**Kick-off: large gantry milling machine**

Toolmakers who finish dies, moulds and full-size models for car and aircraft builders need a five-axis gantry milling machine. They load by hall crane, then run long finishing passes with one operator. We plan to build six a year.

**Work**
- Cut anywhere in a space 11.5 m long, 3.0 m wide and 1.3 m high. With a 300 mm tool, reach down to 100 mm above the table.
- Table load is 5 t per square metre. Customers' fixtures need 28 mm T-slots to DIN 650 at 300 mm pitch, running lengthwise.
- Tools are HSK-A63, up to 350 mm long and 20 kg. The spindle needs at least 25 kW and 16,000 rpm.
- Tilt the tool at least 100° each way from vertical, and turn it at least 180° each way.
- Hold 1.5 kN of cutting force at the tip of the longest tool while all five axes move.
- Rapid travel is 20 m/min on the three straight axes.
- Finished surfaces must lie within 0.1 mm over any metre.

**Site**
- The bay is 24 m by 9.5 m, with 8 m clear height. This includes doors and controls as they swing.
- The slab carries at most 150 t of machine. Anchors may be grouted in.
- Supply is 400 V three-phase, 60 kW, with air at 6 bar.

**People**
- The work area is guarded, with door interlocks to ISO 14119. People outside must be able to watch the cut.
- Chips and coolant leave at the rear without anyone going in.
- The vertical axis must stay up if the power or any one element of its drive fails.

Materials, processes and suppliers are open.

---

**What should move**

The work is the heaviest thing here. At 5 t a square metre, a table of 11.5 × 3 m carries 172 t. A moving table would also need its own length plus its stroke, 23 m, which leaves no room for guards in a 24 m bay. So the table stays still and the bridge travels.

The bridge could stand on tall legs with rails on the floor, or run on top of two fixed walls. I estimate the moving mass at 21 t and want 1 m/s², so 21 kN acts near the bridge's middle, 3.6 m up. With bearing blocks 1.71 m apart, floor rails would see about 21 × 3.4 / 1.71 = 42 kN of lift and press. On walls 2.78 m high it is 21 × 0.8 / 1.71 = 10 kN. I choose the walls, which also guard both sides.

Each wall is 18 m long and 870 mm thick between its skins' outer faces, welded from S355 plate with 20 mm skins and ribs. Filling the walls with concrete would damp them well, but 0.83 × 2.62 × 18 m is 39 m³, or 94 t a wall. Two of those break the 150 t limit. Octagonal openings, 1,160 mm across, take panes: six on the right and three on the left, where the other three are blanked.

**Straight guides on crooked weldments**

Welding pulls long plates out by millimetres. Milling the seats on a 9 m wall module would need another large gantry mill. Instead, the rails, racks, scales and bridge seats lie on 6 mm of steel-filled epoxy, cast against levelled masters. The ram hangs ahead of the feet, so a front X block can carry about 60 kN. Under the 53 mm wide rail, over the block's 150 mm, that is 7.5 MPa, and the resin is rated at 150 MPa.

The bridge is a welded box 1,330 mm high and 900 mm deep, with a 40 mm front plate, a 25 mm rear plate and diaphragms. The saddle, ram and head weigh about 6 t. With a second moment of about 2.8 × 10¹⁰ mm⁴ over 5,880 mm between feet, they bend it 59,000 × 5,880³ / (48 × 210,000 × 2.8 × 10¹⁰) = 0.04 mm. The saddle and ram also hang about 1 m ahead of the box's middle and twist it. What that adds at the tool must be worked out before the plates are cut, and they must be thicker if it is too much.

**Three straight drives**

An 80 mm ball screw for 13 m of X would whirl below 110 rpm, so X has racks. Each foot has two pinions, preloaded against each other to remove backlash. Four 26 N m motors through 25:1 gearboxes and pinions of 63.7 mm radius give 4 × 26 × 25 × 0.9 / 0.0637 = 36.7 kN. Acceleration and cutting need 22.5 kN, and spinning up the rotors about 10 kN more. At 20 m/min the motors turn at 1,250 rpm.

Y has an 80 × 25 ball screw at 800 rpm. With bearings at the ends of the 6.6 m bridge, its whirling speed would be about 415 rpm. I put the pedestals just past the nut's travel and let the saddle pass over them with 6 mm to spare. Between bearing faces 3,860 mm apart, with a root of about 66 mm, the speed is 27.4 × 10⁷ × 66 / 3,860² = 1,210 rpm. The motor gives 11.8 kN through a 2:1 belt; 6 t at 1 m/s² plus the cut need 7.5 kN. The screw, pulley and rotor take about 13 kN more to spin up, within the motor's 35 kN peak.

Z has a 63 × 16 screw and the same motor, which gives 18.4 kN. Two 50 mm plungers carry the ram: 2 × 1,963 mm² × 9.5 MPa = 37 kN. A roller bearing steadies the screw's lower end. Without it the screw would whirl at about 540 rpm, with it at about 2,300, and it must turn at 1,250. A 160 N m spring brake sits on the screw itself, past the belt, and holds 160 × 2π / 0.016 = 63 kN.

If the screw itself broke, only the oil would carry the ram, and its push varies by up to 8%, or 3 kN, so the ram could creep. A spring-closed valve in the accumulator's safety block therefore shuts the oil in at standstill, and whenever the Z scale and motor disagree. A relief past it opens at 50 bar, so it holds 2 × 1,963 × 5 = 19.6 kN beyond the balance. At 20 m/min, noticing and shutting take about 0.15 s, or 0.06 m. The 16.6 kN left then stop the ram's 3.8 t from 0.45 m/s in 0.45² × 3.8 / (2 × 16.6) = 0.02 m, plus what the hoses give.

**A head that fits between the walls**

A fork turns about the ram (C) and the spindle housing tilts in it (A). With the longest tool level, the tip is 670 mm from both axes, so 1.5 kN makes 1,005 N m. On A, the spindle and housing add about 100 N m and a 20 kg tool about 97 N m, so it needs 1,200 N m.

C gets a direct torque motor of 1,350 N m inside the ram, with no gear play. A similar motor for A would be 270 mm long, and a cheek is only 150 mm deep behind its plate. So A has a servomotor across the fork's back, a 1:1 belt and a 57:1 cycloidal reducer: 26 × 57 × 0.9 = 1,334 N m. The spindle is a bought water-cooled cartridge of 30 kW and 18,000 rpm. Its leads pass a rotary union, so the tilt twists none of them.

**Making six a year**

Six machines justify no press tools. Structural plates are cut from S355, welded and stress-relieved; only then are flanges and bores finished and the holes that locate other parts drilled. Covers are S235 sheet, cut and folded where needed. Turned shafts and the ball screws' main bearing housings are C45.

The table is the exception. It takes 39 cast iron plates a machine, 234 a year from two patterns, so ribs and pockets cost little effort. Each plate is 1,150 mm long, is finish-milled and stands on four grouted jacks. Guides, motors, reducers, bearings, screws and cable carriers are bought.

**Leads, chips and access**

Seven trunk cables and six hoses run through a gliding carrier beside the left wall. Its 225 mm radius is eight diameters of the thickest cable. Two more carriers serve the saddle and the ram. The leads into the fork hang free for 1.9 m, so 200° of turn twists them about 105° a metre.

Chips fall through gratings on both sides of the table into channels, where augers push them to the rear.

Assembly starts with the jacks and table, then on each side the floor, wall, rails, foot and way covers. Bridge, saddle, ram and bench-built head follow, then the hood, the bridge's bellows and the guards. Manways in the bridge's ends and belly reach the cables. The Z motor and brake come out through a hatch in the ram's hood.

**Check against the brief**

- **Travel:** met, at 13.0 × 3.3 × 1.45 m. The spindle covers 12.9 m of the table; the rear 2 m only supports overhanging work.
- **Low reach:** met. The nose comes down to 350 mm, so a 300 mm tool cuts at 50 mm. The machine can't skim its own table with ordinary tools.
- **Table load and slots:** met. On a middle plate that load is 17 kN for each 100 kN jack.
- **Tools and spindle:** met on taper, power and speed, with HSK-A63, 30 kW and 18,000 rpm. The spindle's maker must still confirm a 350 mm, 20 kg tool.
- **Angles:** met, tilt 110° and turn 200° each way.
- **Cutting force:** met on motor torque for X, Y, Z and C. Not shown for A: 1,200 of 1,334 N m leaves out seal friction and acceleration. The sum needs the reducer's real efficiency, and a higher ratio if it falls short.
- **Rapid:** met. On Y, 800 rpm is 66% of the calculated whirling speed, under the usual 80%, and the nut also steadies the screw.
- **Accuracy:** not shown until the bridge's twist is known, then to be tested with a cut piece.
- **Bay:** met for the machine, about 21.2 × 8.4 m with door and pendant swinging, and 7.1 m high with the ram up. The control cabinet, chiller, hydraulic and coolant units stand apart and still need a place. The ram slides in from above, which lifts its top to about 7.6 m, so the crane's hook height must be checked.
- **Slab:** met, at an estimated 125 t.
- **Supply:** voltage met, and the 6 bar air feeds the spindle's purge; power to be tested. Spindle and X motors are rated at 51.6 kW, without losses, and every axis at full power as well would pass 60 kW, so the control reads the whole draw and slows the axes before it gets there.
- **Guards and view:** locks, coded switches and windows are fitted; the interlocks are still to be checked against ISO 14119, and the stop circuit is to be tested.
- **Chips:** the route is there, though a fence post stands behind part of the left channel's mouth and must move outward; flow is to be tested.
- **Vertical axis:** met. The screw's brake holds the ram if power, motor, belt or oil pressure fails. If the screw, nut or screw bearing breaks, the shut-in oil holds it, with 19.6 kN against 3 kN. The valve's closing time is to be tested.
- **Six a year:** the processes suit it, but the shop hours for each machine are still to be added up.

Some weak spots remain. Peak motor torque exceeds the gearboxes' ratings, so the drives are limited to 36 N m on X and 28 N m on A. At the ends of Y, the fork's fan can pass the walls' top bands by less than 20 mm, and an overrun onto the buffers could touch. This stays open: the fan must go inside its pod, and the Y buffers further in, until a full overrun clears. The augers run 11 mm under the gratings and must stop before anyone enters. So their starters are tied to the guard locks: no door unlocks until both augers stand still, and neither can start while a door is open. The X carrier, torque motor and C clamp must be ordered to special dimensions.

design.py (build123d, millimetres) builds the pieces and their assembly, and ends with product, the parts list, where each made piece names the folder of its shop programs. Its other words: bodies: what moves as one, the first standing still; joins: how the copies of a body hold; joints: a tree, each at 0 in the pose drawn; stops: copies that meet at the end of a range; couples: gears, screws, belts and cables; cables: drawn only; order: each copy with the way it comes from, and how far; show: about six seconds of the product at work; stands: false if it is held, hung or bolted down; mounted: what a wall, door or bench holds; slings: cloth or cord fast to two bodies; carries: the load of its use; yearly: how many are made in a year; spec: the ratings, loads, sizes and flows of such a product; drives: what moves each axis; tools: tool points with their payload. Part 1 of 8:

FILE: design.py
"""High-rail gantry milling machine: a bridge on two walls, a saddle, a ram and a two-axis fork head.

x runs across the machine (its Y axis), y along the walls toward the front (its X axis), z up from the foundation.
"""

import math
from collections import defaultdict, namedtuple
from contextlib import contextmanager
from functools import partial

from build123d import *


# ---------------------------------------------------------------- general
SKIM = 0.5  # ground off a plate's face
BED_T, BED_RIM, BED_SHOULDER = 6, 8, 4  # resin between a weldment and what must lie true on it; it takes up 4 of weld distortion each way
SHEET = 3  # all covers
TIGHT = 0.03  # shaft over bore in a press fit
PLAY = 0.05  # shaft under bore in a pilot
LEAD_IN = 1
CAP_T = 4  # closes a tube's end
CABLE_PLAY, GROMMET_L, GROMMET_LIP, GROMMET_SQUEEZE = 3, 5, 2, 0.4  # cable holes
BEND_RADIUS = {3: 3.5, 8: 10}  # inside, by thickness
PITCH = {4: 0.7, 6: 1, 8: 1.25, 10: 1.5, 12: 1.75, 14: 2, 16: 2, 24: 3}  # ISO metric coarse
CLEARANCE = {4: 4.5, 6: 6.6, 8: 9, 10: 11, 12: 13.5, 14: 15.5, 16: 17.5, 24: 25}  # ISO 273
SOCKET_HEAD = {4: (7, 3), 6: (10, 5), 8: (13, 6), 10: (16, 8), 12: (18, 10), 14: (21, 12), 16: (24, 14)}  # ISO 4762: head, key
BUTTON_HEAD = {6: (10.5, 3.3, 4), 8: (14, 4.4, 5)}  # ISO 7380: head, height, key
LENGTHS = (12, 16, 20, 25, 30, 35, 40, 45, 50, 55, 60, 70, 80, 90, 120, 160, 180)  # screws in stock
M24_FLATS, M24_HEAD = 36, 15  # ISO 4017
M12_FLATS, M12_NUT_H, M12_WASHER = 18, 10.8, (13, 37, 3)  # ISO 4032; ISO 7093: bore, outside, thickness

# ---------------------------------------------------------------- axes
BRIDGE_Y = 2100  # the bridge's rear face, as it stands
SADDLE_X = -50
X_RANGE = (-8600, 4400)
Y_STROKE = 1650  # each way from the middle; the head turns all round between the walls at either end
Z_RANGE = (-930, 520)  # the spindle nose stands 350 to 1800 over the table
C_SWING, A_SWING, A_STOP = 200, 110, 112
RAPID = 333  # mm a second: 20 m/min
TRIP_PAST, X_OVERRUN, Y_OVERRUN, Z_OVERRUN = 5, 40, 60, 45  # from the end of a stroke to its limit switch, and to its buffer

# ---------------------------------------------------------------- table and floor
TABLE_TOP, TABLE_FRONT, TABLE_ROWS = 250, 8050, 13
TABLE_L = 1150  # short plates that meet between the slots
TABLE_MIDDLE_W, TABLE_SIDE_W = 1200, 900
SLOT_PITCH = 300
SLOT_W, SLOT_NECK, SLOT_HEAD_W, SLOT_HEAD_H = 28, 30, 48, 20  # T-slot DIN 650 - 28
DECK_T, TABLE_RIB, TABLE_RIB_H, TABLE_INSET, TABLE_DRAFT, TABLE_CELLS = 65, 16, 140, 8, 1.5, 3  # ribbed underside
CELL_R, TABLE_FILLET = 10, 6
JACK_IN, JACK_Y, JACK_SCREW, JACK_SINK_D, JACK_SINK = 80, 480, 16, 26, 22  # each plate is screwed down on four jacks
JACK_D, JACK_NUT_FLATS, JACK_NUT_H, JACK_FOOT_D, JACK_FOOT_T = 60, 75, 20, 130, 20
FLOOR = 200  # the top of the bearers
FLOOR_T, FLOOR_L = 6, 3000
CHUTE_X, CHUTE_W, CHUTE_T = 1635, 250, 8  # chip channel
AUGER_D, AUGER_CORE_D, AUGER_PITCH, AUGER_FLIGHT_T, AUGER_L, AUGER_FRONT = 180, 60, 200, 6, 5800, 8500  # carries the chips to the rear
AUGER_Z, AUGER_PLATE_Y, AUGER_PLATE_T = CHUTE_T + AUGER_D / 2 + 1, 8540, 10
AUGER_MOTOR_D, AUGER_MOTOR_L, AUGER_SPIGOT, AUGER_PCD = 170, 380, 110, 140
BEARER_X, BEARER_W, BEARER_T = (1810, 2430), 100, 5
GRATING_X, GRATING_W = 1655, 300
DRAIN_L, DRAIN_W, DRAIN_PITCH, DRAIN_ROW_PITCH, DRAIN_COUNT, DRAIN_ROWS = 80, 16, 120, 48, 24, 4
FLOOR_PLATE_X, FLOOR_PLATE_W = 2155, 690

# ---------------------------------------------------------------- walls
WALL_L, STOCK_L, PLATE_L = 18000, 6000, 3000  # a wall is two modules, welded up from plates that the cutting table takes
WALL_IN, WALL_OUT, WALL_TOP, BAND_X, BAND_Z = 2630, 3500, 2780, 2390, 2440
WALL_T, WALL_TOP_T, WALL_BASE_T, WALL_BASE_X = 20, 60, 40, 3065
WALL_W = WALL_OUT - BAND_X
WALL_MID = (WALL_OUT + BAND_X) / 2
WEDGE_W, WEDGE_L, WEDGE_H, ANCHOR_X, ANCHOR_PITCH = 110, 200, 60, 500, 1500
SKIN_Z = WEDGE_H + WALL_BASE_T
SKIN_H = WALL_TOP - WALL_TOP_T - SKIN_Z
SKIN_MID = SKIN_Z + SKIN_H / 2
RIB_W = WALL_OUT - WALL_IN - 2 * WALL_T
RIB_HOLE_W, RIB_HOLE_H, RIB_HOLE_PITCH = 450, 800, 1250
JOINT_T, JOINT_BOLT_X, JOINT_BOLT_PITCH, JOINT_DOWEL_Z = 40 - SKIM, 320, 480, 1170  # where the modules are bolted together
BAY = {"wide": 1200, "plain": 900, "feed": 600, "narrow": 600, "window": 1500}
BAYS = "wide plain window plain window plain window feed plain window plain window plain narrow window wide".split()  # from the front
WINDOW_Z, WINDOW_AF, WINDOW_FRAME_AF, WINDOW_SCREW_R, WINDOW_FRAME_T, PANE_T = 1420, 1160, 1280, 612, 5, 6
GLAZED_LEFT = 3  # the left wall's other openings are blanked
GRID_PITCH, GRID_BAR, GRID_CELLS = 195, 12, 6
PORT_Y, PORT_Z, PORT_D = -4320, 2255, 230
STRIP_W, STRIP_T, BAND_STRIP_Z, SKIRT_STRIP_Z = 50, 10, 2410, 750
COVER_PITCH, COVER_GAP, COVER_SCREW_PITCH, BAND_SCREW_Z = 1200, 4, 600, 2750
BAND_LINE = [(-STRIP_T, -50), (-STRIP_T, 0), (BAND_X - WALL_IN, 0), (BAND_X - WALL_IN, WALL_TOP - BAND_Z)]
SKIRT_LINE = [(-147, 7), (-147, 405), (-STRIP_T, 520), (-STRIP_T, 570)]
END_T, END_H = 20, 550
PAD_W, PAD_H, PAD_T, PAD_SCREW = 60, 150, 10, 62
LAMP_Y, LAMP_Z, LAMP_OFF, LAMP_L, LAMP_D, LAMP_CAP_D, LAMP_CAP_L, LAMP_FOOT_T = (5970, 1830, -2300, -6430), 2295, 70, 1900, 90, 100, 80, 8
WALL_BOXES = [(-1, 250, 2230), (-1, 4500, 2230), (1, -700, 2270)]  # side, y, z
WALL_BOX_W, WALL_BOX_H, WALL_BOX_DEEP = 130, 210, 90
HANDWHEEL_Y, HANDWHEEL_Z, HANDWHEEL_W, HANDWHEEL_H, HANDWHEEL_DEEP, HANDWHEEL_D = 7430, 1720, 90, 190, 50, 70
POST_FRONT, POST_PITCH, POSTS, POST_W, POST_T, POST_Z = 3710, 1280, 10, 120, 5, 2200
TROUGH_X, TROUGH_Z, TROUGH_W, TROUGH_H, TROUGH_T, TROUGH_FRONT, TROUGH_L = 3900, 3850, 370, 200, 6, 4300, 4000  # its sides guide both runs of the carrier
TROUGH_GAP, GLIDE_W, GLIDE_H, GLIDE_T = 250, 30, 100, 3  # the leads drop through the gap; ahead of it the carrier's upper run lies on two rails
POST_GUSSET, POST_GUSSET_T = [(0, 0), (0, -420), (60, -420), (500, -60), (500, 0)], 10
INLET_Y, INLET_Z, INLET_W, INLET_H, INLET_DEEP = 450, 2300, 260, 360, 140  # the cabinet's cables and the units' hoses plug in here

# ---------------------------------------------------------------- guideways: size 55 roller rails
RAIL_W, RAIL_H, RAIL_WAIST, RAIL_GRIP = 53, 48, 41, 28
RAIL_SCREW_PITCH = 120  # Y and Z rails: the overhung ram pulls 13 kN at a block, which lifts the rail by 0.001 between two screws
X_RAIL_SCREW_PITCH, DOOR_RAIL_SCREW_PITCH = 200, 600  # rails that their load presses down are ordered with fewer holes; an X block always stands over a screw
RAIL_LEAD_IN = 2
GUIDE_H, BLOCK_W, BLOCK_L, BLOCK_STEEL_L, BLOCK_BODY_W, BLOCK_FLANGE, BLOCK_GAP, BLOCK_OIL_D = 70, 140, 200, 150, 96, 24, 10, 8
BLOCK_SCREWS = [(a * 47.5, b * 58) for a in (-1, 1) for b in (-1, 1)]
SCALE_W, SCALE_H, SCALE_GAP, X_SCALE_SCREW = 40, 45, 2, 1500
SCALE_PAD_L = 300  # the Y and Z scales lie on a resin pad at each screw, cast true to their rails
READER_L, READER_SCREW = 120, 40
SWITCH_W, SWITCH_L, SWITCH_H, SWITCH_SCREW = 40, 90, 45, 30
DOG_L, DOG_W, DOG_T, X_DOG_T, DOG_GAP, Z_DOG_L, Z_DOG_W, Z_DOG_T = 120, 40, 20, 30, 5, 70, 25, 15
SUNK_GRIP = 20  # what is left under a screw's head in a bought case

# ---------------------------------------------------------------- feed motor, pulleys, screw bearings
MOTOR_W, MOTOR_L, MOTOR_FLANGE, MOTOR_BODY, MOTOR_SPIGOT, MOTOR_PCD = 190, 380, 20, 186, 180, 215  # IEC 215 flange
MOTOR_SPIGOT_H, MOTOR_CAP_D, MOTOR_CAP_L, ROTOR_D, ROTOR_L, PLUG_D, PLUG_L = 4, 150, 60, 100, 240, 36, 17
SHAFT_D, SHAFT_L, KEY_W, KEY_H, KEY_L = 38, 80, 10, 3, 56  # key DIN 6885
MOTOR_TORQUE, MOTOR_PEAK = 26, 78  # N m
X_LIMIT, A_LIMIT = 36, 28  # N m that these drives allow a motor, for gearboxes of 900 and 1600 N m
BELT_PITCH, BELT_W, BELT_T, BELT_LAND, SMALL_TEETH, LARGE_TEETH = 8, 40, 3, 0.7, 32, 64  # HTD 8M
BELT_TAKE_UP = 2.5  # a belt motor slides this far each way on its plate, to set the tension
PULLEY_W, PULLEY_RIM, GROOVE_D, FEED_CENTRES = 50, 4, 5, 265
JOURNAL_D, THRUST_D, THRUST_W, THRUST_PCD, THRUST_SPLIT = 50, 115, 34, 94, 72
LOCKNUT_D, LOCKNUT_W = 70, 25

# ---------------------------------------------------------------- X drive
X_RAIL_X, X_BLOCK_Y = (2550, 3310), (-930, 780)
X_SEAT_Z = WALL_TOP + BED_T
TOOTH_PITCH, PINION_TEETH, PRESSURE_ANGLE, BACKLASH = 40 / 3, 30, 20, 0.2
MODULE = TOOTH_PITCH / math.pi
PINION_R, PINION_W, PINION_Z, PINION_BORE = MODULE * PINION_TEETH / 2, 45, 2793, 55
FELT_TEETH, FELT_W, FELT_Z, FELT_BORE, FELT_AXLE_D = 18, 30, 2799, 12, 30  # the felt pinion that oils the rack
FELT_R = MODULE * FELT_TEETH / 2
DRIVE_X, DRIVE_Y, X_RATIO = 2775, (-860, -620), 25
RACK_L, RACK_W, RACK_H, RACK_SCREW, RACK_SCREW_PITCH, RACK_GRIP = 2000, 36, 45, 21, 250, 28
RACK_X, RACK_PIN_D, RACK_PIN_L, RACK_PIN_PITCH = DRIVE_X + PINION_R, 10, 70, 1500
GEARBOX_H, GEARBOX_D, GEARBOX_SPIGOT, GEARBOX_FOOT_W, GEARBOX_FOOT_L, GEARBOX_FOOT_T, GEARBOX_HEAD_T = 290, 170, 150, 260, 200, 25, 30
GEARBOX_SCREWS = [(a * 112, b * 70) for a in (-1, 1) for b in (-1, 1)]
CARRIER_D, CARRIER_H, HUB_D, SUN_D, SUN_L = 130, 150, 64, 30, 60
X_SWITCH_X, X_SCALE_X, X_SENSOR_Y, X_STOP_X, X_OIL_X = 2980, 3080, -1140, 3190, 2680
STOP_W, STOP_H, STOP_T, LARGE_BUFFER_D, SMALL_BUFFER_D, BUFFER_H, BUFFER_UP = 100, 115, 40, 75, 50, 50, 75

# ---------------------------------------------------------------- feet
FOOT_REAR, FOOT_FRONT, FOOT_W, FOOT_TOP, FOOT_T, FOOT_SKIRT_Z, FOOT_END_Z = -1060, 1020, 1100, 3180, 20, 2800, 2845
FOOT_X, FOOT_Y, FOOT_L = BAND_X + FOOT_W / 2, (FOOT_REAR + FOOT_FRONT) / 2, FOOT_FRONT - FOOT_REAR
SOLE_Z, SOLE_T, FOOT_DECK_T = X_SEAT_Z + GUIDE_H + BED_T, 40 - SKIM, 40
FOOT_RIB_Y, FOOT_RIB_H = (-400, 20, 560), FOOT_TOP - FOOT_DECK_T - SOLE_Z - SOLE_T
KEY_HOLE_D, WELL_W, WELL_L = 25, 280, 460  # ways through the deck
SENSOR_SHELF_X, SENSOR_SHELF_W, SENSOR_SHELF_L, SENSOR_SHELF_T = 2880, 480, 2 * (FOOT_REAR - X_SENSOR_Y), 10  # behind the foot, in the open once the way cover is pushed back
SENSOR_SHELF_Z = WALL_TOP + X_DOG_T + DOG_GAP + SWITCH_H
HOUSING_Y, HOUSING_W, HOUSING_L, HOUSING_H, HOUSING_FLANGE, HOUSING_SCREW_X = -740, 300, 514, 507, 40, 100
HOUSING_LINE = [(-HOUSING_L / 2 - HOUSING_FLANGE, 0), (-HOUSING_L / 2, 0), (-HOUSING_L / 2, HOUSING_H), (HOUSING_L / 2 + SHEET, HOUSING_H)]
HOUSING_FRONT_LINE = [(HOUSING_L / 2, HOUSING_H), (HOUSING_L / 2, 0), (HOUSING_L / 2 + HOUSING_FLANGE, 0)]
X_COVER_H, X_PLEAT, X_PLEATS, X_FRAMES, CLOTH, COVER_FRAME_T, X_TAB_H, X_TAB_SCREW = 170, 45, 180, 4, 3, 8, 40, 400

# ---------------------------------------------------------------- bridge
BRIDGE_L, BRIDGE_BOTTOM, BRIDGE_TOP = 6600, 2980, 4310
BRIDGE_DEEP, BRIDGE_REAR_T, BRIDGE_FRONT_T, BRIDGE_T, BRIDGE_ROOF_W = 900, 25, 40, 20, 1035
BRIDGE_INSIDE = BRIDGE_DEEP - BRIDGE_REAR_T - BRIDGE_FRONT_T
BRIDGE_CEILING = BRIDGE_TOP - BRIDGE_T
NOTCH_X, NOTCH_BEVEL = 2370, 80
SEAT_T, SEAT_W, SEAT_L = 30, 1110, 1120
SEAT_TOP = FOOT_TOP + BED_T + SEAT_T
SEAT_BOLTS = [(x, y) for x in (2720, 2980, 3240) for y in (-55, 955)] + [(3400, 280), (3400, 620)]
SEAT_DOWELS, DOWEL_D, DOWEL_L = [(3400, 0), (3400, 900)], 20, 70
LIFT_X, LIFT_Z, LIFT_D, LIFT_T = 1780, 3650, 130, 5
DIAPHRAGM_X, HAUNCH_X, MANHOLE_W, MANHOLE_H = (350, 1050, 1500, 1950), 2850, 450, 900
MANWAY_L, MANWAY_LAP, END_MANWAY_Y, END_MANWAY_Z, BELLY_MANWAY_X = 600, 40, 360, 3580, 700  # ways into the girder, in both ends and the belly
TRAY_L, TRAY_H, TRAY_T, TRAY_Z = 4000, 50, 6, 3725  # carries the leads through the diaphragms
ARM_RISE_X, Y_RISE_X, Z_RISE_X, ROOF_WAY_L = -3080, -600, 800, 160  # openings in the roof that pass the leads with their plugs
Y_RAIL_Z, Y_RAIL_L, Y_BAR_L, Y_BAR_W, Y_BAR_T, Y_BLOCK_X = (3330, 4210), 4920, 4940, 120, 100, 520
LIP_L, LIP_W, LIP_H, LIP_T, LIP_Z = 4500, 140, 140, 10, 2935
KERB_L, KERB_H, KERB_T, KERB_X, KERB_Y = 5650, 120, 10, 220, (0, 290, 740)
RISER_X, RISER_W, RISER_DEEP, RISER_T, RISER_Z, RISER_H = 2830, 180, 50, 6, 3400, 1035
RISER_HOLE_D, RISER_HOLE_PITCH, RISER_HOLE_Z = 20, 100, 4220
DUCT_X, DUCT_Z, DUCT_L, DUCT_W, DUCT_T = -2645, 3400, 1470, 180, 5
ARM_ROOT, ARM_Y, ARM_L, ARM_W, ARM_H, ARM_T = -3200, 470, 960, 350, 120, 8
ARM_GUSSET = [(0, 0), (-860, 0), (-860, -75), (0, -375)]
BOTTLE_X, BOTTLE_Y, BOTTLE_Z, BOTTLE_D, BOTTLE_L, BOTTLE_NECK_D, BOTTLE_NECK_L = 25, -175, 4440, 240, 1430, 50, 70
VALVE_OUT, VALVE_D, VALVE_UP, VALVE_DOWN, VALVE_THREAD, VALVE_STUD, GAUGE_D = 140, 36, 160, 80, 24, 25, 63  # on the bottle's neck
COLUMN_X, COLUMN_Y, COLUMN_D, COLUMN_H, COLUMN_FOOT_D, COLUMN_FOOT_H = -2520, -200, 44, 320, 70, 20  # the signal column on the fluid cabinet
CRADLE_X, CRADLE_T, STRAP_T, STRAP_EAR, STRAP_SCREW = (-485, 495), 40, 5, 48, 148
CRADLE = [(-5, 0), (-345, 0), (-345, -80), (-250, -175), (-60, -175), (-60, -360), (0, -360), (0, -130), (-5, -130)]
TAG_X, TAG_Z, TAG_W, TAG_H, TAG_T = -695, 4180, 205, 115, 1
LABEL_W, LABEL_H, LABELS = 220, 60, ((70, 90), (-150, 0))  # the small plates on the ram's lower hatch: height over its middle, and turn
CABINET_X, CABINET_Z, CABINET_W, CABINET_H = -2895, 3970, 830, 940
JUNCTION_X, JUNCTION_Z, JUNCTION_W, JUNCTION_H = -2190, 3905, 560, 790
BOX_DEEP, BOX_T, DOOR_T, BOX_SCREW_IN, BOX_SCREW_H, BOX_POST, LATCH_D = 280, 2, 20, 60, 600, 24, 30
MOUNT_T, MOUNT_EDGE = 5, 30  # the plates inside both boxes
BOARD_W, BOARD_H, BOARD_T, BOARD_SCREW_IN, BOARD_Z, SPACER_D, SPACER_H = 160, 100, 1.6, 6, 4180, 8, 10
BOARD_SOCKET_X, BOARD_SOCKET_Y, BOARD_SOCKET_H = (-50, -18, -2, 14, 30, 46, 62), -36, 7  # the trunk's, then six sensors'
TERMINALS_L, TERMINALS_W, TERMINALS_H, TERMINALS_Z, TERMINAL_WAYS = 400, 70, 60, 3660, 32  # 27 phases
CONTROL_W, CONTROL_H, CONTROL_Z, CONTROL_WAYS = 50, 45, 3745, 64  # 24 V: brakes, thermistors, tool sensors, lamps, fan and pump
HUB_W, HUB_H, HUB_Z, HUB_PORTS, HUB_PORT_D, EARTH_W, EARTH_H, EARTH_Z, EARTH_WAYS = 60, 50, 3830, 16, 16, 30, 25, 3570, 16  # encoder hub and earth bar
ACCUMULATOR_X, ACCUMULATOR_Z, ACCUMULATOR_D, ACCUMULATOR_L, ACCUMULATOR_FOOT = -2720, 4060, 220, 420, 290
SAFETY_W, SAFETY_H, SAFETY_DEEP = 140, 100, 170  # the block under its oil port
SAFETY_Z = ACCUMULATOR_Z - ACCUMULATOR_L / 2 - BOTTLE_NECK_L - SAFETY_H / 2
OILER_X, OILER_W, OILER_H, OILER_DEEP = -3070, 220, 340, 180
FLOOD_X, FLOOD_Y, FLOOD_DROP, FLOOD_W, FLOOD_H, FLOOD_DEEP, FLOOD_TILT, FLOOD_TURN = 2060, 150, 310, 300, 210, 170, 20, 55
FLOOD_FOOT_L, FLOOD_FOOT_W, FLOOD_FOOT_T, FLOOD_STEM_D = 200, 50, 8, 30
CHEEK_END_T = 10
BRIDGE_END = [(700, 3260), (1035, 3260), (1035, 2965), (1165, 2965), (1165, 4440), (1060, 4440), (1060, BRIDGE_TOP), (700, BRIDGE_TOP)]
BRIDGE_END_SCREWS = [(790, z) for z in (3340, 3780, 4220)]

# ---------------------------------------------------------------- Y drive
Y_SCREW_D, Y_LEAD, Y_SCREW_X, Y_SCREW_Z = 80, 25, -50, 3770  # its middle is that of the nut's travel
Y_BEARING_X, Y_TRACK_GAP = 1870, 5  # the pedestals stand just past the nut's travel, which keeps the screw under its whirling speed
Y_SHAFT_D = 48  # the screw's plain end reaches out from behind the saddle to the belt; its locknut passes over it
Y_PAD_T, PEDESTAL_H, PEDESTAL_W, PEDESTAL_L, PEDESTAL_SEAT, PEDESTAL_BORE = 30, 140, 240, 80, 20, 76
PEDESTAL_SCREWS = [(a * 22, b * 92) for a in (-1, 1) for b in (-1, 1)]
PEDESTAL_SINK_D, PEDESTAL_SINK = 26, 17  # DIN 974-1 for M16: the saddle passes over the heads
Y_SCREW_Y = BRIDGE_DEEP + Y_PAD_T + BED_T + PEDESTAL_H / 2
Y_NUT_D, Y_NUT_L, Y_NUT_FLANGE, Y_NUT_FLATS, Y_NUT_PCD, NUT_FLANGE_T = 120, 220, 175, 136, 150, 25
FLAT_ANGLES = (0, 40, 140, 180, 220, 320)  # six screws that keep clear of two flats
Y_PULLEY_X, Y_MOTOR_X, MOTOR_PLATE_T, MOTOR_PLATE_W = 2770, 2850, 20, 260  # from the screw's middle
Y_MOTOR_PLATE_H, Y_MOTOR_PLATE_L, Y_NOTCH_W = 212, 590, 56  # the plate also carries a tail bearing for the belt's pull; the screw's end lies in a notch
Y_SENSOR_X = -140
Y_SCALE_Z, Y_SCALE_L, Y_SCALE_SCREW, Y_SWITCH_Z, Y_STOP_Z, STRIKER_L = 3580, 3800, 900, 3960, 3475, 150
Y_CURTAIN_Y, Y_CURTAIN_Z, Y_CURTAIN_H, Y_PLEAT, Y_PLEATS, Y_FRAMES = 1122, 3000, 1385, 38, 56, 4
Y_TAB_Y, Y_TAB_PITCH, Y_TAB_H = 1100, 1200, 160
CURTAIN_RAIL_Y, CURTAIN_RAIL_W, CURTAIN_RAIL_H = BRIDGE_DEEP + LIP_W, 20, 50  # one on the roof and one on the lip
CURTAIN_RETURN, GLIDERS, GLIDER_W, GLIDER_H, GLIDER_PLAY = 23, 13, 40, 50, 0.5  # the cloth turns back over both rails, and rides on them

# ---------------------------------------------------------------- saddle
SADDLE_W, SADDLE_BOTTOM, SADDLE_TOP, SADDLE_CAP_T = 1800, 2965, 4440, 40
SADDLE_BACK = BRIDGE_DEEP + Y_BAR_T + GUIDE_H + 2 * BED_T
SADDLE_FRONT, SADDLE_T, SADDLE_FRONT_W, SADDLE_WEB_T = 1298, 40, 720, 20
SADDLE_INSIDE = SADDLE_FRONT - SADDLE_BACK - 2 * SADDLE_T
SADDLE_H, SADDLE_MID = SADDLE_TOP - SADDLE_BOTTOM - 2 * SADDLE_CAP_T, (SADDLE_TOP + SADDLE_BOTTOM) / 2
SADDLE_SLOT_W, SADDLE_SLOT_TOP = 150, 4080  # the way of the Z screw's tail bracket, between two more webs
SADDLE_OIL_X, SADDLE_OIL_Z = 740, 3700  # an oil distributor behind each wing's cover
WING = [(SADDLE_W / 2, 1160), (660, 1420), (380, 1420)]
Z_RAIL_X, Z_RAIL_L, Z_BLOCK_Z = 270, 2940, (3200, 4230)
BEAM_X, BEAM_W, BEAM_T, BEAM_REAR, BEAM_L, BEAM_FOOT_T, BEAM_FOOT_W, BEAM_FOOT_L, BEAM_FOOT_Y = -605, 300, 8, 20, 1300, 15, 380, 160, 1160
BEAM_COVER_W, BEAM_HAND_HOLE = 220, 180

# ---------------------------------------------------------------- Z drive
Z_SCREW_D, Z_LEAD, Z_SCREW_Y, Z_GROOVE = 63, 16, (SADDLE_BACK + SADDLE_FRONT) / 2, 4
Z_NUT_D, Z_NUT_L, Z_NUT_FLANGE, Z_NUT_FLATS, Z_NUT_PCD, Z_NUT_Z, NUT_SHELF_T = 95, 190, 140, 120, 118, 4270, 40 - SKIM
BOSS_D, BOSS_NOSE_D, BOSS_L, BOSS_FLANGE_D, BOSS_FLANGE_T, BOSS_PCD, BOSS_BORE, BOSS_SEAT = 150, 120, 213, 200, 20, 176, 70, 40
COLLAR_D, COLLAR_T, Z_BUFFER_BORE, Z_BUFFER_H = 90, 20, 66, 40  # a ring buffer on the collar meets the nut, and one on the nut meets the boss
Z_SCREW_END = Z_NUT_Z - Z_NUT_L - Z_RANGE[1] - Z_OVERRUN - Z_BUFFER_H
TAIL_JOURNAL, TAIL_SPLIT, TAIL_D, TAIL_W, TAIL_DROP = 30, 44, 62, 16, 55  # bearing NU 206 keeps the screw's free end from whirling
TAIL_BRACKET_W, TAIL_BRACKET_T, TAIL_PAD_L, TAIL_PAD_T, TAIL_SCREW_X = 92, 20, 50, 40, 26
TAIL_LIP_D, TAIL_SEAT = 55, (TAIL_BRACKET_T + TAIL_W) / 2  # the outer ring is pressed down onto a lip
BRAKE_D, BRAKE_H, BRAKE_PCD, BRAKE_DISC_D, BRAKE_DISC_T, BRAKE_HUB_D, BRAKE_HUB_H = 200, 95, 176, 150, 14, 70, 40  # on the screw itself, past the belt
Z_PULLEY_Z, STAND_H, STAND_L = 5580, 115, 220
PLUNGER_D, PLUNGER_L, BARREL_D, BARREL_L, BARREL_FLANGE_L, BARREL_FLANGE_T, GLAND_H = 50, 1710, 80, 1430, 150, 20, 300
BARREL_SCREWS = [(a * 58, b * 28) for a in (-1, 1) for b in (-1, 1)]
TOWER_D, TOWER_T, TOWER_H, TOWER_CAP_T = 110, 10, 210, 20  # the plungers bear in two towers, which take in the glands at the foot of the stroke
Z_SCALE_Z, Z_SCALE_L, Z_SCALE_SCREW, Z_SENSOR_X, Z_SENSOR_Y = 4660, 1640, 600, 420, 1370

# ---------------------------------------------------------------- ram and hood
RAM_W, RAM_BACK_W, RAM_END, RAM_TOP = 600, 720, 2490, 5525
RAM_BACK = SADDLE_FRONT + GUIDE_H + 2 * BED_T
RAM_Y, RAM_FRONT = RAM_BACK + RAM_W / 2, RAM_BACK + RAM_W
RAM_BACK_T, RAM_SIDE_T, RAM_FRONT_T, RAM_FOOT_T, RAM_TOP_T, RAM_RIB_T = 30, 25, 20, 30 - SKIM, 40 - SKIM, 15
RAM_H = RAM_TOP - RAM_TOP_T - RAM_END - RAM_FOOT_T
RAM_MID = RAM_END + RAM_FOOT_T + RAM_H / 2
RAM_INSIDE = RAM_W - 2 * RAM_SIDE_T
RAM_RIB_Z, RAM_RIB_HOLE, RAM_MOUTH = (3300, 3720, 4400, 5000), 300, 535
RAM_TOP_W, RAM_TOP_REAR, RAM_WAY_D = 760, 790, 200
RAM_SCREW_X = 333
RAM_SCREWS = [(a * RAM_SCREW_X, y) for a in (-1, 1) for y in (-210, -70, 70, 210)]
RAM_KEY_HOLE_Z = (4050, 3800)  # inside and outside the ram: as it moves they come over each screw of the Z blocks
HATCH_Z, HATCH_W, HATCH_H, HATCH_LAP = (2870, 4050), 540, 490, 50
Z_SCALE_X = (RAM_BACK_W - SCALE_W) / 2  # flush with the back plate's edge, clear of the side plate's weld
HOOD_Z, HOOD_W, HOOD_SHOULDER, HOOD_NOSE, HOOD_REAR_H, HOOD_H, HOOD_FLOOR_T = 5480, 1600, 1790, 2210, 760, 1080, 8
RECESS_X, RECESS_L, RECESS_H = 440, 1350, 290  # under the hood's left side, for the carrier beam
HOOD_OPENING_W, HOOD_OPENING = RAM_TOP_W + 10, (RAM_TOP_REAR - 5, RAM_FRONT + 5)
HOOD_HANGER_W, HOOD_HANGER_T, HOOD_HANGER_L = 60, 8, 1100  # two angles that lie on the ram's top
HOOD_HANGER_H = RAM_TOP + HOOD_HANGER_T - HOOD_Z - HOOD_FLOOR_T
HOOD_HATCH_Y, HATCH_FRAME_T = 1060, 10  # the Z motor, its belt and the brake come out through the roof
HOOD_SCREW_X, HOOD_SCREW_Y = 355, (-480, -120, 120, 480)
NOSE_W, NOSE_DROP, NOSE_ROOT, NOSE_GAP = 470, 405, 650, 4
MANIFOLD_X, MANIFOLD_Y, MANIFOLD_L, MANIFOLD_W = 250, 1750, 320, 60  # shares the cooling water out, on the ram's top

# ---------------------------------------------------------------- cable carriers
LINK_H, LINK_PITCH, LINK_T, CROSSBAR_W, CROSSBAR_T, BRACKET_T, BRACKET_EAR, BRACKET_L = 90, 125, 8, 30, 8, 8, 40, 120
X_CHAIN_W, X_CHAIN_R, X_CHAIN_SLOPE = 350, 225, 8  # the thickest lead bends at eight diameters
X_CHAIN_GLIDE, X_CHAIN_LOW = 1350, 3240  # the upper run comes down from the arm and glides on the lower
X_CHAIN_BACK_R, X_CHAIN_CLIMB = 2400, 20  # behind the ramp the links give backward, and climb to the loop
SHOE_L, SHOE_W, SHOE_T = 95, 30, GLIDE_H - LINK_H  # a shoe spans the gap between two others; the lower run's lie flush with the glide rails
Y_CHAIN_W, Y_CHAIN_Y, Y_CHAIN_Z, Y_CHAIN_RUN, Y_CHAIN_LOW = 180, 150, 4700, 1350, 1300
Z_CHAIN_W, Z_CHAIN_Y, Z_CHAIN_Z, Z_CHAIN_R, Z_CHAIN_SLOPE, Z_CHAIN_LOW = 350, 520, 5760, 225, 30, 1400
CHAIN_PAD_T, CHAIN_PAD_H = 10, 130

# ---------------------------------------------------------------- head
HEAD_FLANGE_T, HEAD_FLANGE_BORE = 50 - 2 * SKIM, 410
SLEW_D, SLEW_BORE, SLEW_SPLIT, SLEW_H, SLEW_OUTER_PCD, SLEW_INNER_PCD = 540, 350, 445, 45, 505, 385
SLEW_RECESS, CENTRING_T, CENTRING_PCD, CLOSE_FIT = 5, 15, 290, 0.02  # the outer ring sits in a recess, the inner on a ring round the shaft
FLANGE_CLAMPS = [(a * 260, b * 240) for a in (-1, 1) for b in (-1, 1)]  # hold-down holes
FORK_TOP, FORK_TOP_T, FORK_DEEP, FORK_GAP, FORK_THROAT = 2380, 40 - SKIM, 460, 300, 2100
A_Z, CHEEK_DROP, CHEEK_BEVEL = 1850, 180, 120
CHEEK_T, CHEEK_FRAME_T, CHEEK_WALL, FORK_WALL_T, LID_T, THROAT_LID_T, DRIVE_PLATE_T = 40, 150, 25, 20, 6, 15, 15
FORK_X = FORK_GAP / 2 + CHEEK_T + CHEEK_FRAME_T
CHEEK_H = FORK_TOP - FORK_TOP_T - A_Z
CHEEK_BORE, CHEEK_RECESS, CHEEK_WAY_Z, CHEEK_WAY_D = 190, 8, 370, 100
CHEEK_CLAMPS, CLAMP_HOLE_D = [(a * 170, z) for a in (-1, 1) for z in (20, 330)], 9  # hold-down holes
CHEEK_SCREWS = [(a * 217.5, z) for a in (-1, 1) for z in (-20, 200, 400)] + [(0, -167.5)]
POD_REAR, POD_END, POD_END_T, FAN_D, FAN_L, FAN_PCD = -447, 474, 6, 210, 85, 184
POD_LINE = [(-FORK_DEEP / 2 - 1, FORK_THROAT + SHEET - FORK_TOP), (POD_REAR, FORK_THROAT + SHEET - FORK_TOP), (POD_REAR, -2)]
POD_L, POD_SCREW_X = POD_END + FORK_X - 1, (-250, 70, 390)
A_MOTOR_Y, A_MOTOR_Z, A_RATIO = -340, 372, 57
A_CENTRES = math.hypot(A_MOTOR_Y, A_MOTOR_Z)
DRIVE_PLATE = [(230, 530), (230, -60), (110, -180), (-110, -180), (-500, 240), (-500, 530)]
A_PULLEY_X, INPUT_HOLE_D = 370, 60
END_DISC_D, END_DISC_T, END_SCREW, END_GAP = 50, 15, 12, 1  # clamps the tilt pulley on its shoulder, by the shaft's centre thread, DIN 332-2
GUARD_W, GUARD_DEEP, GUARD_FLANGE, GUARD_PAST, GUARD_SHORT = 260, 117, 25, 80, 110
GUARD_L = A_CENTRES + GUARD_PAST + GUARD_SHORT
GUARD_LINE = [(-GUARD_W / 2 - GUARD_FLANGE, 0), (-GUARD_W / 2, 0), (-GUARD_W / 2, GUARD_DEEP), (GUARD_W / 2, GUARD_DEEP), (GUARD_W / 2, 0), (GUARD_W / 2 + GUARD_FLANGE, 0)]
TILT_D, TILT_BORE, TILT_SPLIT, TILT_W, TILT_OUTER_PCD, TILT_INNER_PCD = 240, 115, 177, 28, 217, 139
TRUNNION_D, PILOT_D, PILOT_H, WAY_D, SEAL_W = 165, 100, 5, 80, 13
REDUCER_D, REDUCER_H, REDUCER_FLANGE = 195, 110, 22
DRIVE_ANGLES = [half + angle for half in (0, 180) for angle in (-46, -23, 23, 46)]  # eight screws whose heads keep clear of the spindle
TRUNNION_ANGLES = [half + angle for half in (0, 180) for angle in (0, 70, 90, 110)]  # between the holes that those are driven through
DRIVER_HOLE_D, DRIVE_PIN_D, DRIVE_PIN_L = 20, 12, 60
SHIM_T = 4 - 2 * SKIM  # ground to the gap as measured, so that the two tilt bearings don't strain each other
UNION_D, UNION_H, UNION_X, UNION_STEM_D, UNION_SOCKET, UNION_FOOT_Y, UNION_FOOT_D, UNION_BAR_T, UNION_FOOT_GRIP, UNION_GRIP = 220, 78, 258, 70, 15, 145, 30, 12, 70, 150
TILT_PAD_Y, TILT_PAD_L, TILT_PAD_GRIP = (150, 190), 160, 10  # the spindle housing's nose meets a pad under the throat
RING_D, RING_BORE, RING_T, RING_Z, RING_STUB, RING_HUB_D, RING_HUB_T, RING_PCD = 240, 110, 15, 35, 17, 130, 7, 95  # angle encoders
SENSOR_R, SENSOR_W, SENSOR_L, SENSOR_SCREW = 141, 40, 70, 24
C_SHAFT_D, C_NECK_D, C_SPIGOT_D, C_SPIGOT_H, C_SHOULDER, C_FOOT_PCD, C_ROTOR_PCD = 220, 150, 120, 10, 320, 170, 186
STATOR_D, STATOR_H, STATOR_FLANGE_D, STATOR_FLANGE_T, STATOR_PCD, STATOR_TOP_PCD = 385, 270, 480, 25, 456, 345
STATOR_PIN_D, STATOR_PIN_L, STATOR_PIN_ANGLE = 12, 60, 45  # one dowel clocks the stator
STATOR_SPIGOT_H, STATOR_SLOT_L, STATOR_SLOT_W = 5, 15, 12.2  # its spigot centres it in the head flange's bore; the dowel lies in a radial slot
C_ROTOR_D, C_ROTOR_H, C_ROTOR_FLANGE, AIR_GAP, C_CLAMP_H = 300, 210, 30, 1, 40
C_DISC_D, C_DISC_T, C_DISC_PLAY, C_CLAMP_GRIP = 320, 4, 0.2, 25  # the clamp's ring piston, 320 x 272, squeezes a disc on both faces
C_HUB_D, C_HUB_WALL, C_HUB_BORE, C_HUB_T, C_HUB_PCD = 264, 6, 208, 10, 230  # the disc's hub is screwed onto the rotor
C_NECK_TOP = RAM_END + STATOR_H + C_CLAMP_H + RING_Z - FORK_TOP
QUILL_W, QUILL_DEEP, QUILL_BEVEL, QUILL_NOSE, QUILL_TAIL = 290, 280, 50, -262, 150
QUILL_NOSE_T, QUILL_TAIL_T, QUILL_SIDE_T, QUILL_FACE_T = 40 - SKIM, 20, 40 - SKIM, 8
QUILL_RIB_L, QUILL_RIB_W, QUILL_RIB_T, QUILL_RIB_PITCH = 300, 40, 6, 60
QUILL_H = QUILL_TAIL - QUILL_TAIL_T - QUILL_NOSE - QUILL_NOSE_T
QUILL_TIP = QUILL_FACE_T * math.cos(math.radians(45))
QUILL_LINE = [(QUILL_W / 2 - QUILL_TIP, QUILL_TIP - QUILL_BEVEL), (QUILL_W / 2 - QUILL_BEVEL, 0), (QUILL_BEVEL - QUILL_W / 2, 0), (QUILL_TIP - QUILL_W / 2, QUILL_TIP - QUILL_BEVEL)]

SPINDLE_D, SPINDLE_FLANGE_D, SPINDLE_FLANGE_T, SPINDLE_PCD, SPINDLE_CAP_D, SPINDLE_TAIL = 200, 244, 22, 224, 170, 200
TAIL_BORE = SPINDLE_D + 2  # the cartridge is located by its nose alone
NOSE_Z, NOSE_D, CONE_D, ARBOR_D, SPINDLE_ROTOR_D = -320, 110, 190, 80, 120
NOZZLES, NOZZLE_R, NOZZLE_D, NOZZLE_BORE, NOZZLE_L, NOZZLE_LEAN = 4, 82, 14, 3, 28, 18  # coolant jets round the nose
HSK_D, HSK_FLANGE, HSK_TAPER_D, HSK_TAPER_L = 63, 26, 48, 32  # HSK-A63, DIN 69893
HOLDER_L, HOLDER_D, CUTTER_D, CUTTER_OUT, CUTTER_IN = 190, 50, 25, 100, 56
TOOL_TIP = NOSE_Z - HOLDER_L - CUTTER_OUT

# ---------------------------------------------------------------- guards and pendant
GATE_Y, GATE_X, GATE_W, GATE_TOP, GATE_DEEP, TUBE_T = 9200, 1730, 2320, 2520, 120, 4
GATE_POST_W, GATE_RAIL_H, GATE_WAIST, GATE_MULLION_X, GATE_SILL = 200, 180, 1410, 3560, 210
GATE_SPAN = GATE_W - GATE_POST_W - GATE_DEEP
PANEL_Y = 9070  # the fixed panels behind the sliding doors
DOOR_EDGE_T, DOOR_EDGE_W = 15, 80  # shut, the frames stand 30 apart and trap no finger, ISO 13854; soft edges close the gap
DOOR_TRAVEL = GATE_X - DOOR_EDGE_T
TRACK_START, TRACK_W, TRACK_H, DOOR_FOOT_L, DOOR_FOOT_W = 230, 120, 80, 220, 160  # under the floor
TRACK_L = GATE_X + GATE_W - TRACK_START
DOOR_RAIL_HOLE_D, DOOR_RAIL_SINK_D = 16, 23  # size 55 rail, for M14
DOOR_STOP_L, DOOR_STOP_H, DOOR_STOP_SCREW = 80, 100, 35
DOOR_SENSOR_H, DOOR_TAG_T = 22, 4
HANDLE_Z, HANDLE_L, HANDLE_H, HANDLE_D = 1700, 300, 55, 20
PEEP_X, PEEP_Z, PEEP_W, PEEP_H, PEEP_LAP = 2200, 2020, 250, 380, 40
PANE_LAP, PANE_START, PANE_HOLE_D = 60, 70, 10  # the panes lie inside their frames, and have room to grow round the screws
BEAD_W, BEAD_T, BEAD_L, SHORT_BEAD_L, BEAD_PITCH = 40, 6, 1920, 880, 220  # the strips that clamp a door's pane
LOCK_W, LOCK_H, LOCK_DEEP, LOCK_SLOT_UP, LOCK_SLOT_H, LOCK_SLOT_DEEP, FRONT_LOCK_Z = 50, 200, 45, 75, 8, 30, 1250  # guard locks, ISO 14119
LOCK_SCREWS = [(a * 15, y) for a in (-1, 1) for y in (-80, 45)]
RELEASE_D, RELEASE_L, KNOB_D, KNOB_H, LOCK_PLATE_W, LOCK_PLATE_T = 12, 100, 40, 20, 140, 10  # a knob inside the guard lets a person out
TONGUE_L, TONGUE_W, TONGUE_T, TONGUE_FOOT_W, TONGUE_FOOT_H, TONGUE_SCREW = 67, 20, 4, 56, 20, 19
STATION_Z, STATION_W, STATION_H, STATION_DEEP = 1100, 70, 150, 60  # stop and reset buttons at the rear door
FENCE_Y, FENCE_X, FENCE_W, FENCE_TOP, FENCE_TUBE, FENCE_RAIL_Z = -9130, (-1730, 1800), 2000, 2650, 80, (250, 2250)
FENCE_SPAN = (FENCE_W - 3 * FENCE_TUBE) / 2
LEAF_W, LEAF_TUBE, LEAF_GAP, LEAF_SWING, BUFFER_PAD_W, BUFFER_PAD_T = 1580, 40, 25, 180, 60, 30  # the rear door
HINGE_Z, HINGE_D, HINGE_PIN, HINGE_FOOT, HINGE_H = (450, 2250), 32, 16, 40, 100
HINGE_OFF = (BUFFER_PAD_T + BUFFER_H + LEAF_TUBE + SHEET) / 2  # swung right back, the leaf lies on its buffer
INTERLOCK_Z, INTERLOCK_L, INTERLOCK_W, INTERLOCK_H, INTERLOCK_EAR = 2600, 100, 40, 45, 22
MAST_X, MAST_Y, MAST_D, MAST_T, MAST_TOP, SHELF_Z, SHELF_W, SHELF_L, SHELF_T = -2235, 8830, 160, 8, 2650, 1705, 250, 490, 8
MAST_CAP_D, MAST_CAP_T, MAST_PCD, NECK_D, NECK_H = 180, 20, 150, 100, 60
ARM_SWING, LUG_W = 60, 25
PARK_R, PARK_W, PARK_L, PARK_H = 113, 40, 70, 30  # the lock that holds and senses the arm, swung out of the guard
PIVOT_D, PIVOT_BORE, PIVOT_SPLIT, PIVOT_H, PIVOT_GAP, PIVOT_PCD = 176, 50, 118, 28, 2, 85
BOOM_FOOT_Z = MAST_TOP + MAST_CAP_T + PIVOT_GAP + PIVOT_H
BOOM_W, BOOM_T, BOOM_BACK, BOOM_KNEE, BOOM_DROP, PENDANT_X, PENDANT_TOP = 110, 5, 90, 110, 230, -860, 2240
BOOM_MITRE, KNEE_L = 22.5, math.hypot(BOOM_KNEE, BOOM_KNEE)
BOOM_Z = BOOM_FOOT_Z + MAST_CAP_T + NECK_H + BOOM_W / 2
SWIVEL_D, SWIVEL_H, HANGER_D, HANGER_FLANGE_T, HANGER_BORE = 160, 50, 60, 10, 25
PENDANT_W, PENDANT_TURN = 520, 135
PENDANT_BACK_LINE = [(372, -816), (-110, -720), (-110, -SHEET), (110, -SHEET)]
PENDANT_FACE_LINE = [(110, -SHEET), (110, -500), (420, -760), (372, -816)]
SCREEN_W, SCREEN_H, KEYS_W, KEYS_H, PANEL_T, PANEL_EDGE = 460, 400, 380, 300, 18, 14
HAND_HOLE_D = 200  # behind screen and keyboard
STOP_BUTTON_X, STOP_HOLE, STOP_THREAD, STOP_NUT_T, STOP_HEAD = 222, 22.3, 22, 8, 40  # 22 mm panel hole, IEC 60947-5-1

# ---------------------------------------------------------------- the user's fixture and work
CUBE_X, CUBE_Y, CUBE_W, CUBE_L, CUBE_H, CUBE_EYE = 15, 4950, 600, 800, 590, 300
CUBE_EAR, CUBE_EAR_T = 80, 40
T_NUT_W, T_NUT_HEAD, T_NUT_H = 44, 18, 36  # DIN 508 - M24 x 28
WORK_W, WORK_L, WORK_H, JAW_W, JAW_L, JAW_H = 300, 420, 110, 130, 200, 100


# ================================================================ sketches and features that many pieces share
Hole = namedtuple("Hole", "at way d depth kind")  # in the piece's coordinates: from "at" against "way"
holes = defaultdict(list)  # filled by the layout, so that a screw's two holes always line up
LOW = (Align.CENTER, Align.CENTER, Align.MIN)
UP, DOWN, RIGHT, LEFT, FRONT, REAR = (0, 0, 1), (0, 0, -1), (1, 0, 0), (-1, 0, 0), (0, 1, 0), (0, -1, 0)
SIDES = (1, -1)


def circle_of(d, count, first=0):
    return [(d / 2 * math.cos(a), d / 2 * math.sin(a)) for a in (math.radians(first + 360 * k / count) for k in range(count))]


def at_angles(d, angles):
    return [circle_of(d, 1, angle)[0] for angle in angles]


def corners(w, h):
    return [(a * w / 2, b * h / 2) for a in (-1, 1) for b in (-1, 1)]


def spread(length, pitch):
    """The middles of equal steps along a length that is centred on 0."""
    count = round(length / pitch)
    return [(k - (count - 1) / 2) * pitch for k in range(count)]


def both_halves(right):
    return right + [(-x, y) for x, y in reversed(right)]


def cut_holes(part, piece):
    """The screw, dowel and cable holes that the layout puts into this piece."""
    cutters = []
    for hole in holes[piece]:
        depth = hole.depth
        if hole.kind == "tapped":  # runs through where drill point and tap would leave only a skin
            reach = depth + 2 * PITCH[hole.d] + 0.3 * hole.d + 3
            depth = depth if part.part.is_inside(hole.at - hole.way * reach) else reach
        cutters.append(Solid.make_cylinder(hole.d / 2, depth, Plane(hole.at, z_dir=-hole.way)))
    if cutters:
        add(cutters, mode=Mode.SUBTRACT)


def shape(points):
    with BuildSketch() as sketch:
        with BuildLine():
            Polyline(*points, close=True)
        make_face()
    return sketch.sketch


def turned(points):
    """Half a section, as (radius, z), ready to be revolved."""
    return Plane.XZ * shape(points)


def plate(piece, w, h, t):
    with BuildPart() as part:
        with BuildSketch():
            Rectangle(w, h)
        extrude(amount=t)
        cut_holes(part, piece)
    return part.part


def open_plate(piece, w, h, t, *openings):
    """A plate with openings, each as (x, y, width, height, corner radius)."""
    with BuildPart() as part:
        with BuildSketch():
            Rectangle(w, h)
            for x, y, *sizes in openings:
                with Locations((x, y)):
                    RectangleRounded(*sizes, mode=Mode.SUBTRACT)
        extrude(amount=t)
        cut_holes(part, piece)
    return part.part


def profile_plate(piece, points, t):
    with BuildPart() as part:
        extrude(shape(points), amount=t, dir=UP)
        cut_holes(part, piece)
    return part.part


def disc(piece, d, t, bore=0):
    with BuildPart() as part:
        with BuildSketch():
            Circle(d / 2)
            if bore:
                Circle(bore / 2, mode=Mode.SUBTRACT)
        extrude(amount=t)
        cut_holes(part, piece)
    return part.part


def round_part(piece, points):
    with BuildPart() as part:
        revolve(turned(points), Axis.Z)
        cut_holes(part, piece)
    return part.part


def box_tube(piece, w, h, wall, length, mitres=(0, 0)):
    """Hollow section along z, centred on the origin; a mitre leans that end about y."""
    with BuildPart() as part:
        with BuildSketch():
            RectangleRounded(w, h, 2 * wall)
            RectangleRounded(w - 2 * wall, h - 2 * wall, wall, mode=Mode.SUBTRACT)
        extrude(amount=length / 2 + w, both=True)
        for end, mitre, keep in zip((-1, 1), mitres, (Keep.TOP, Keep.BOTTOM)):
            split(bisect_by=Plane((0, 0, end * length / 2), z_dir=(-math.tan(math.radians(mitre)), 0, 1)), keep=keep)
        cut_holes(part, piece)
    return part.part


def tube_cap(piece, w, h, wall):
    """Covers half the tube's wall; the weld lies in the step."""
    return case(piece, w - wall, h - wall, CAP_T, 1.5 * wall)


def channel(piece, w, h, wall, length):
    """Channel along z, centred on the origin, with its back on y = 0."""
    with BuildPart() as part:
        extrude(shape(both_halves([(w / 2, 0), (w / 2, h), (w / 2 - wall, h), (w / 2 - wall, wall)])), amount=length / 2, both=True)
        cut_holes(part, piece)
    return part.part


def angle_bar(piece, w, h, wall, length):
    """Angle along z, centred on the origin, with its heel on the axis."""
    with BuildPart() as part:
        extrude(shape([(0, 0), (w, 0), (w, wall), (wall, wall), (wall, h), (0, h)]), amount=length / 2, both=True)
        cut_holes(part, piece)
    return part.part


def beside(line, t):
    """The line that runs t to the left of this one."""
    points = [Vector(p) for p in line]
    lefts = [Vector(UP).cross(b - a).normalized() for a, b in zip(points, points[1:])]
    pairs = zip([lefts[0], *lefts], [*lefts, lefts[-1]])
    return [tuple(p + (m + n) * (t / (1 + m.dot(n))))[:2] for p, (m, n) in zip(points, pairs)]


def turns(line):
    """Degrees by which the line turns left at each corner."""
    heads = [math.degrees(math.atan2(b[1] - a[1], b[0] - a[0])) for a, b in zip(line, line[1:])]
    return [(after - before + 180) % 360 - 180 for before, after in zip(heads, heads[1:])]


def folded(piece, line, length, t=SHEET):
    """Sheet bent along z, centred on the origin; the metal lies to the left of the line."""
    other = beside(line, t)
    with BuildPart() as part:
        with BuildSketch() as section:
            add(shape(line + other[::-1]))
            for near, far, turn in zip(line[1:], other[1:], turns(line)):
                inner, outer = (far, near) if turn > 0 else (near, far)
                fillet(section.vertices().sort_by_distance(inner)[0], BEND_RADIUS[t])
                fillet(section.vertices().sort_by_distance(outer)[0], BEND_RADIUS[t] + t)
        extrude(amount=length / 2, both=True)
        cut_holes(part, piece)
    return part.part


def octagon(across):
    return circle_of(across / math.cos(math.pi / 8), 8, 22.5)


def keyed(d, grow=0):
    """A shaft's section with its key, or with grow the bore for it."""
    with BuildSketch() as sketch:
        Circle(d / 2)
        Rectangle(d / 2 + KEY_H + grow, KEY_W + grow, align=(Align.MIN, Align.CENTER))
    return sketch.sketch


def race(split, height, base=0):
    """The rolling track between two bearing rings, from the bottom up: the inner ring's side and the outer ring's."""
    mid, ridge = base + height / 2, height / 5
    inner = [(split / 2, mid - ridge), (split / 2 + ridge, mid), (split / 2, mid + ridge)]
    return inner, [(r + PLAY, z) for r, z in inner]


def shut_end(piece, w, h):
    """The plate that closes a folded hat section; its upper corners clear the bends."""
    r = BEND_RADIUS[SHEET]
    return profile_plate(piece, both_halves([(w / 2, 0), (w / 2, h - r), (w / 2 - r, h)]), SHEET)


# ================================================================ fasteners
def make_socket_screw(d, length):
    head, key = SOCKET_HEAD[d]
    tip, edge = 0.12 * d if d < 6 else 0.6, d / 10
    with BuildPart() as screw:
        revolve(turned([(0, -length), (d / 2 - tip, -length), (d / 2, tip - length), (d / 2, 0), (head / 2, 0), (head / 2, d - edge), (head / 2 - edge, d), (0, d)]), Axis.Z)
        with BuildSketch(Plane.XY.offset(d)):
            RegularPolygon(key / 2, 6, major_radius=False)
        extrude(amount=-0.55 * d, mode=Mode.SUBTRACT)
    return screw.part


def make_button_screw(d, length):
    head, height, key = BUTTON_HEAD[d]
    with BuildPart() as screw:
        revolve(turned([(0, -length), (d / 2 - 0.6, -length), (d / 2, 0.6 - length), (d / 2, 0), (head / 2, 0), (head / 2, 0.3 * height), (0.62 * key, height), (0, height)]), Axis.Z)
        with BuildSketch(Plane.XY.offset(height)):
            RegularPolygon(key / 2, 6, major_radius=False)
        extrude(amount=-0.6 * height, mode=Mode.SUBTRACT)
    return screw.part


def make_hexagon_bolt(d, length):
    with BuildPart() as bolt:
        with BuildSketch():
            RegularPolygon(M24_FLATS / 2, 6, major_radius=False)
        extrude(amount=M24_HEAD)
        with BuildSketch():
            Circle(d / 2)
        extrude(amount=-length)
        chamfer(bolt.edges().group_by(Axis.Z)[0], 0.6)
    return bolt.part


def make_motor_nut():
    with BuildPart() as nut:
        with BuildSketch():
            RegularPolygon(M12_FLATS / 2, 6, major_radius=False)
            Circle(12 / 2, mode=Mode.SUBTRACT)
        extrude(amount=M12_NUT_H)
    return nut.part


def make_motor_washer():
    bore, d, t = M12_WASHER
    return disc("Motor washer", d, t, bore)


def make_cable_grommet(d):
    bore, shank = d / 2 + 2 * PLAY, (d + CABLE_PLAY + GROMMET_SQUEEZE) / 2
    lip = (d + CABLE_PLAY) / 2 + GROMMET_LIP
    with BuildPart() as grommet:
        revolve(turned([(bore, -GROMMET_L), (shank, -GROMMET_L), (shank, 0), (lip, 0), (lip, GROMMET_LIP), (bore, GROMMET_LIP)]), Axis.Z)
    return grommet.part


def make_dowel(d, length):
    with BuildPart() as dowel:
        Cylinder(d / 2, length, align=LOW)
        chamfer(dowel.edges().filter_by(GeomType.CIRCLE), LEAD_IN)
    return dowel.part


# ================================================================ table and floor
def table_slots(width):
    return spread(width, SLOT_PITCH)


def table_cell(w, length):
    """One drafted pocket between the ribs, filleted at the deck and rounded in its corners."""
    mouth = Plane.XY.offset(TABLE_TOP - DECK_T - TABLE_RIB_H)
    with BuildPart() as cell:
        with BuildSketch(mouth):
            Rectangle(w, length)
        extrude(amount=TABLE_RIB_H, taper=TABLE_DRAFT)
        fillet(cell.edges().group_by(Axis.Z)[-1], TABLE_FILLET)
        with BuildSketch(mouth):
            RectangleRounded(w, length, CELL_R)
        extrude(amount=TABLE_RIB_H, taper=TABLE_DRAFT, mode=Mode.INTERSECT)
    return cell.part


def table_ribs(width):
    """The grid under a table plate's deck; a rib runs under each slot."""
    w, length, h = width - 2 * TABLE_INSET, TABLE_L - 2 * TABLE_INSET, TABLE_RIB_H
    rim = TABLE_RIB / 2 + h * math.tan(math.radians(TABLE_DRAFT))
    lines = [rim - w / 2, *(x for x in table_slots(width) if abs(x) < w / 2), w / 2 - rim]
    step = (length - 2 * rim) / TABLE_CELLS
    cells = [Pos((left + right) / 2, y, 0) * table_cell(right - left - TABLE_RIB, step - TABLE_RIB) for left, right in zip(lines, lines[1:]) for y in spread(TABLE_CELLS * step, step)]
    with BuildPart() as ribs:
        with BuildSketch(Plane.XY.offset(TABLE_TOP - DECK_T)):
            RectangleRounded(w, length, 3 * CELL_R)
        extrude(amount=-h, taper=TABLE_DRAFT)
        add(cells, mode=Mode.SUBTRACT)
    return ribs.part


def jack_holes(width):
    return corners(width - 2 * JACK_IN, 2 * JACK_Y)


def table_plate(width):
    neck, head = TABLE_TOP - SLOT_NECK, TABLE_TOP - SLOT_NECK - SLOT_HEAD_H
    slot = shape(both_halves([(SLOT_W / 2, TABLE_TOP), (SLOT_W / 2, neck), (SLOT_HEAD_W / 2, neck), (SLOT_HEAD_W / 2, head)]))
    with BuildPart() as table:
        with BuildSketch(Plane.XY.offset(TABLE_TOP)):
            Rectangle(width, TABLE_L)
        extrude(amount=-DECK_T)
        add(table_ribs(width))
        with BuildSketch(Plane.XZ):
            with Locations(*((x, 0) for x in table_slots(width))):
                add(slot)
        extrude(amount=TABLE_L, both=True, mode=Mode.SUBTRACT)
        with Locations(*((x, y, TABLE_TOP) for x, y in jack_holes(width))):
            CounterBoreHole(CLEARANCE[JACK_SCREW] / 2, JACK_SINK_D / 2, JACK_SINK, DECK_T + 1)
    return table.part


def make_table_middle_plate():
    return table_plate(TABLE_MIDDLE_W)


def make_table_side_plate():
    return table_plate(TABLE_SIDE_W)


def make_table_jack():
    with BuildPart() as jack:
        Cylinder(JACK_FOOT_D / 2, JACK_FOOT_T, align=LOW)
        Cylinder(JACK_D / 2, TABLE_TOP - DECK_T, align=LOW)
        with BuildSketch(Plane.XY.offset(JACK_FOOT_T)):
            RegularPolygon(JACK_NUT_FLATS / 2, 6, major_radius=False)
        extrude(amount=JACK_NUT_H)
        cut_holes(jack, "Table jack")
    return jack.part


def make_chip_channel():
    return channel("Chip channel", CHUTE_W, FLOOR, CHUTE_T, STOCK_L)
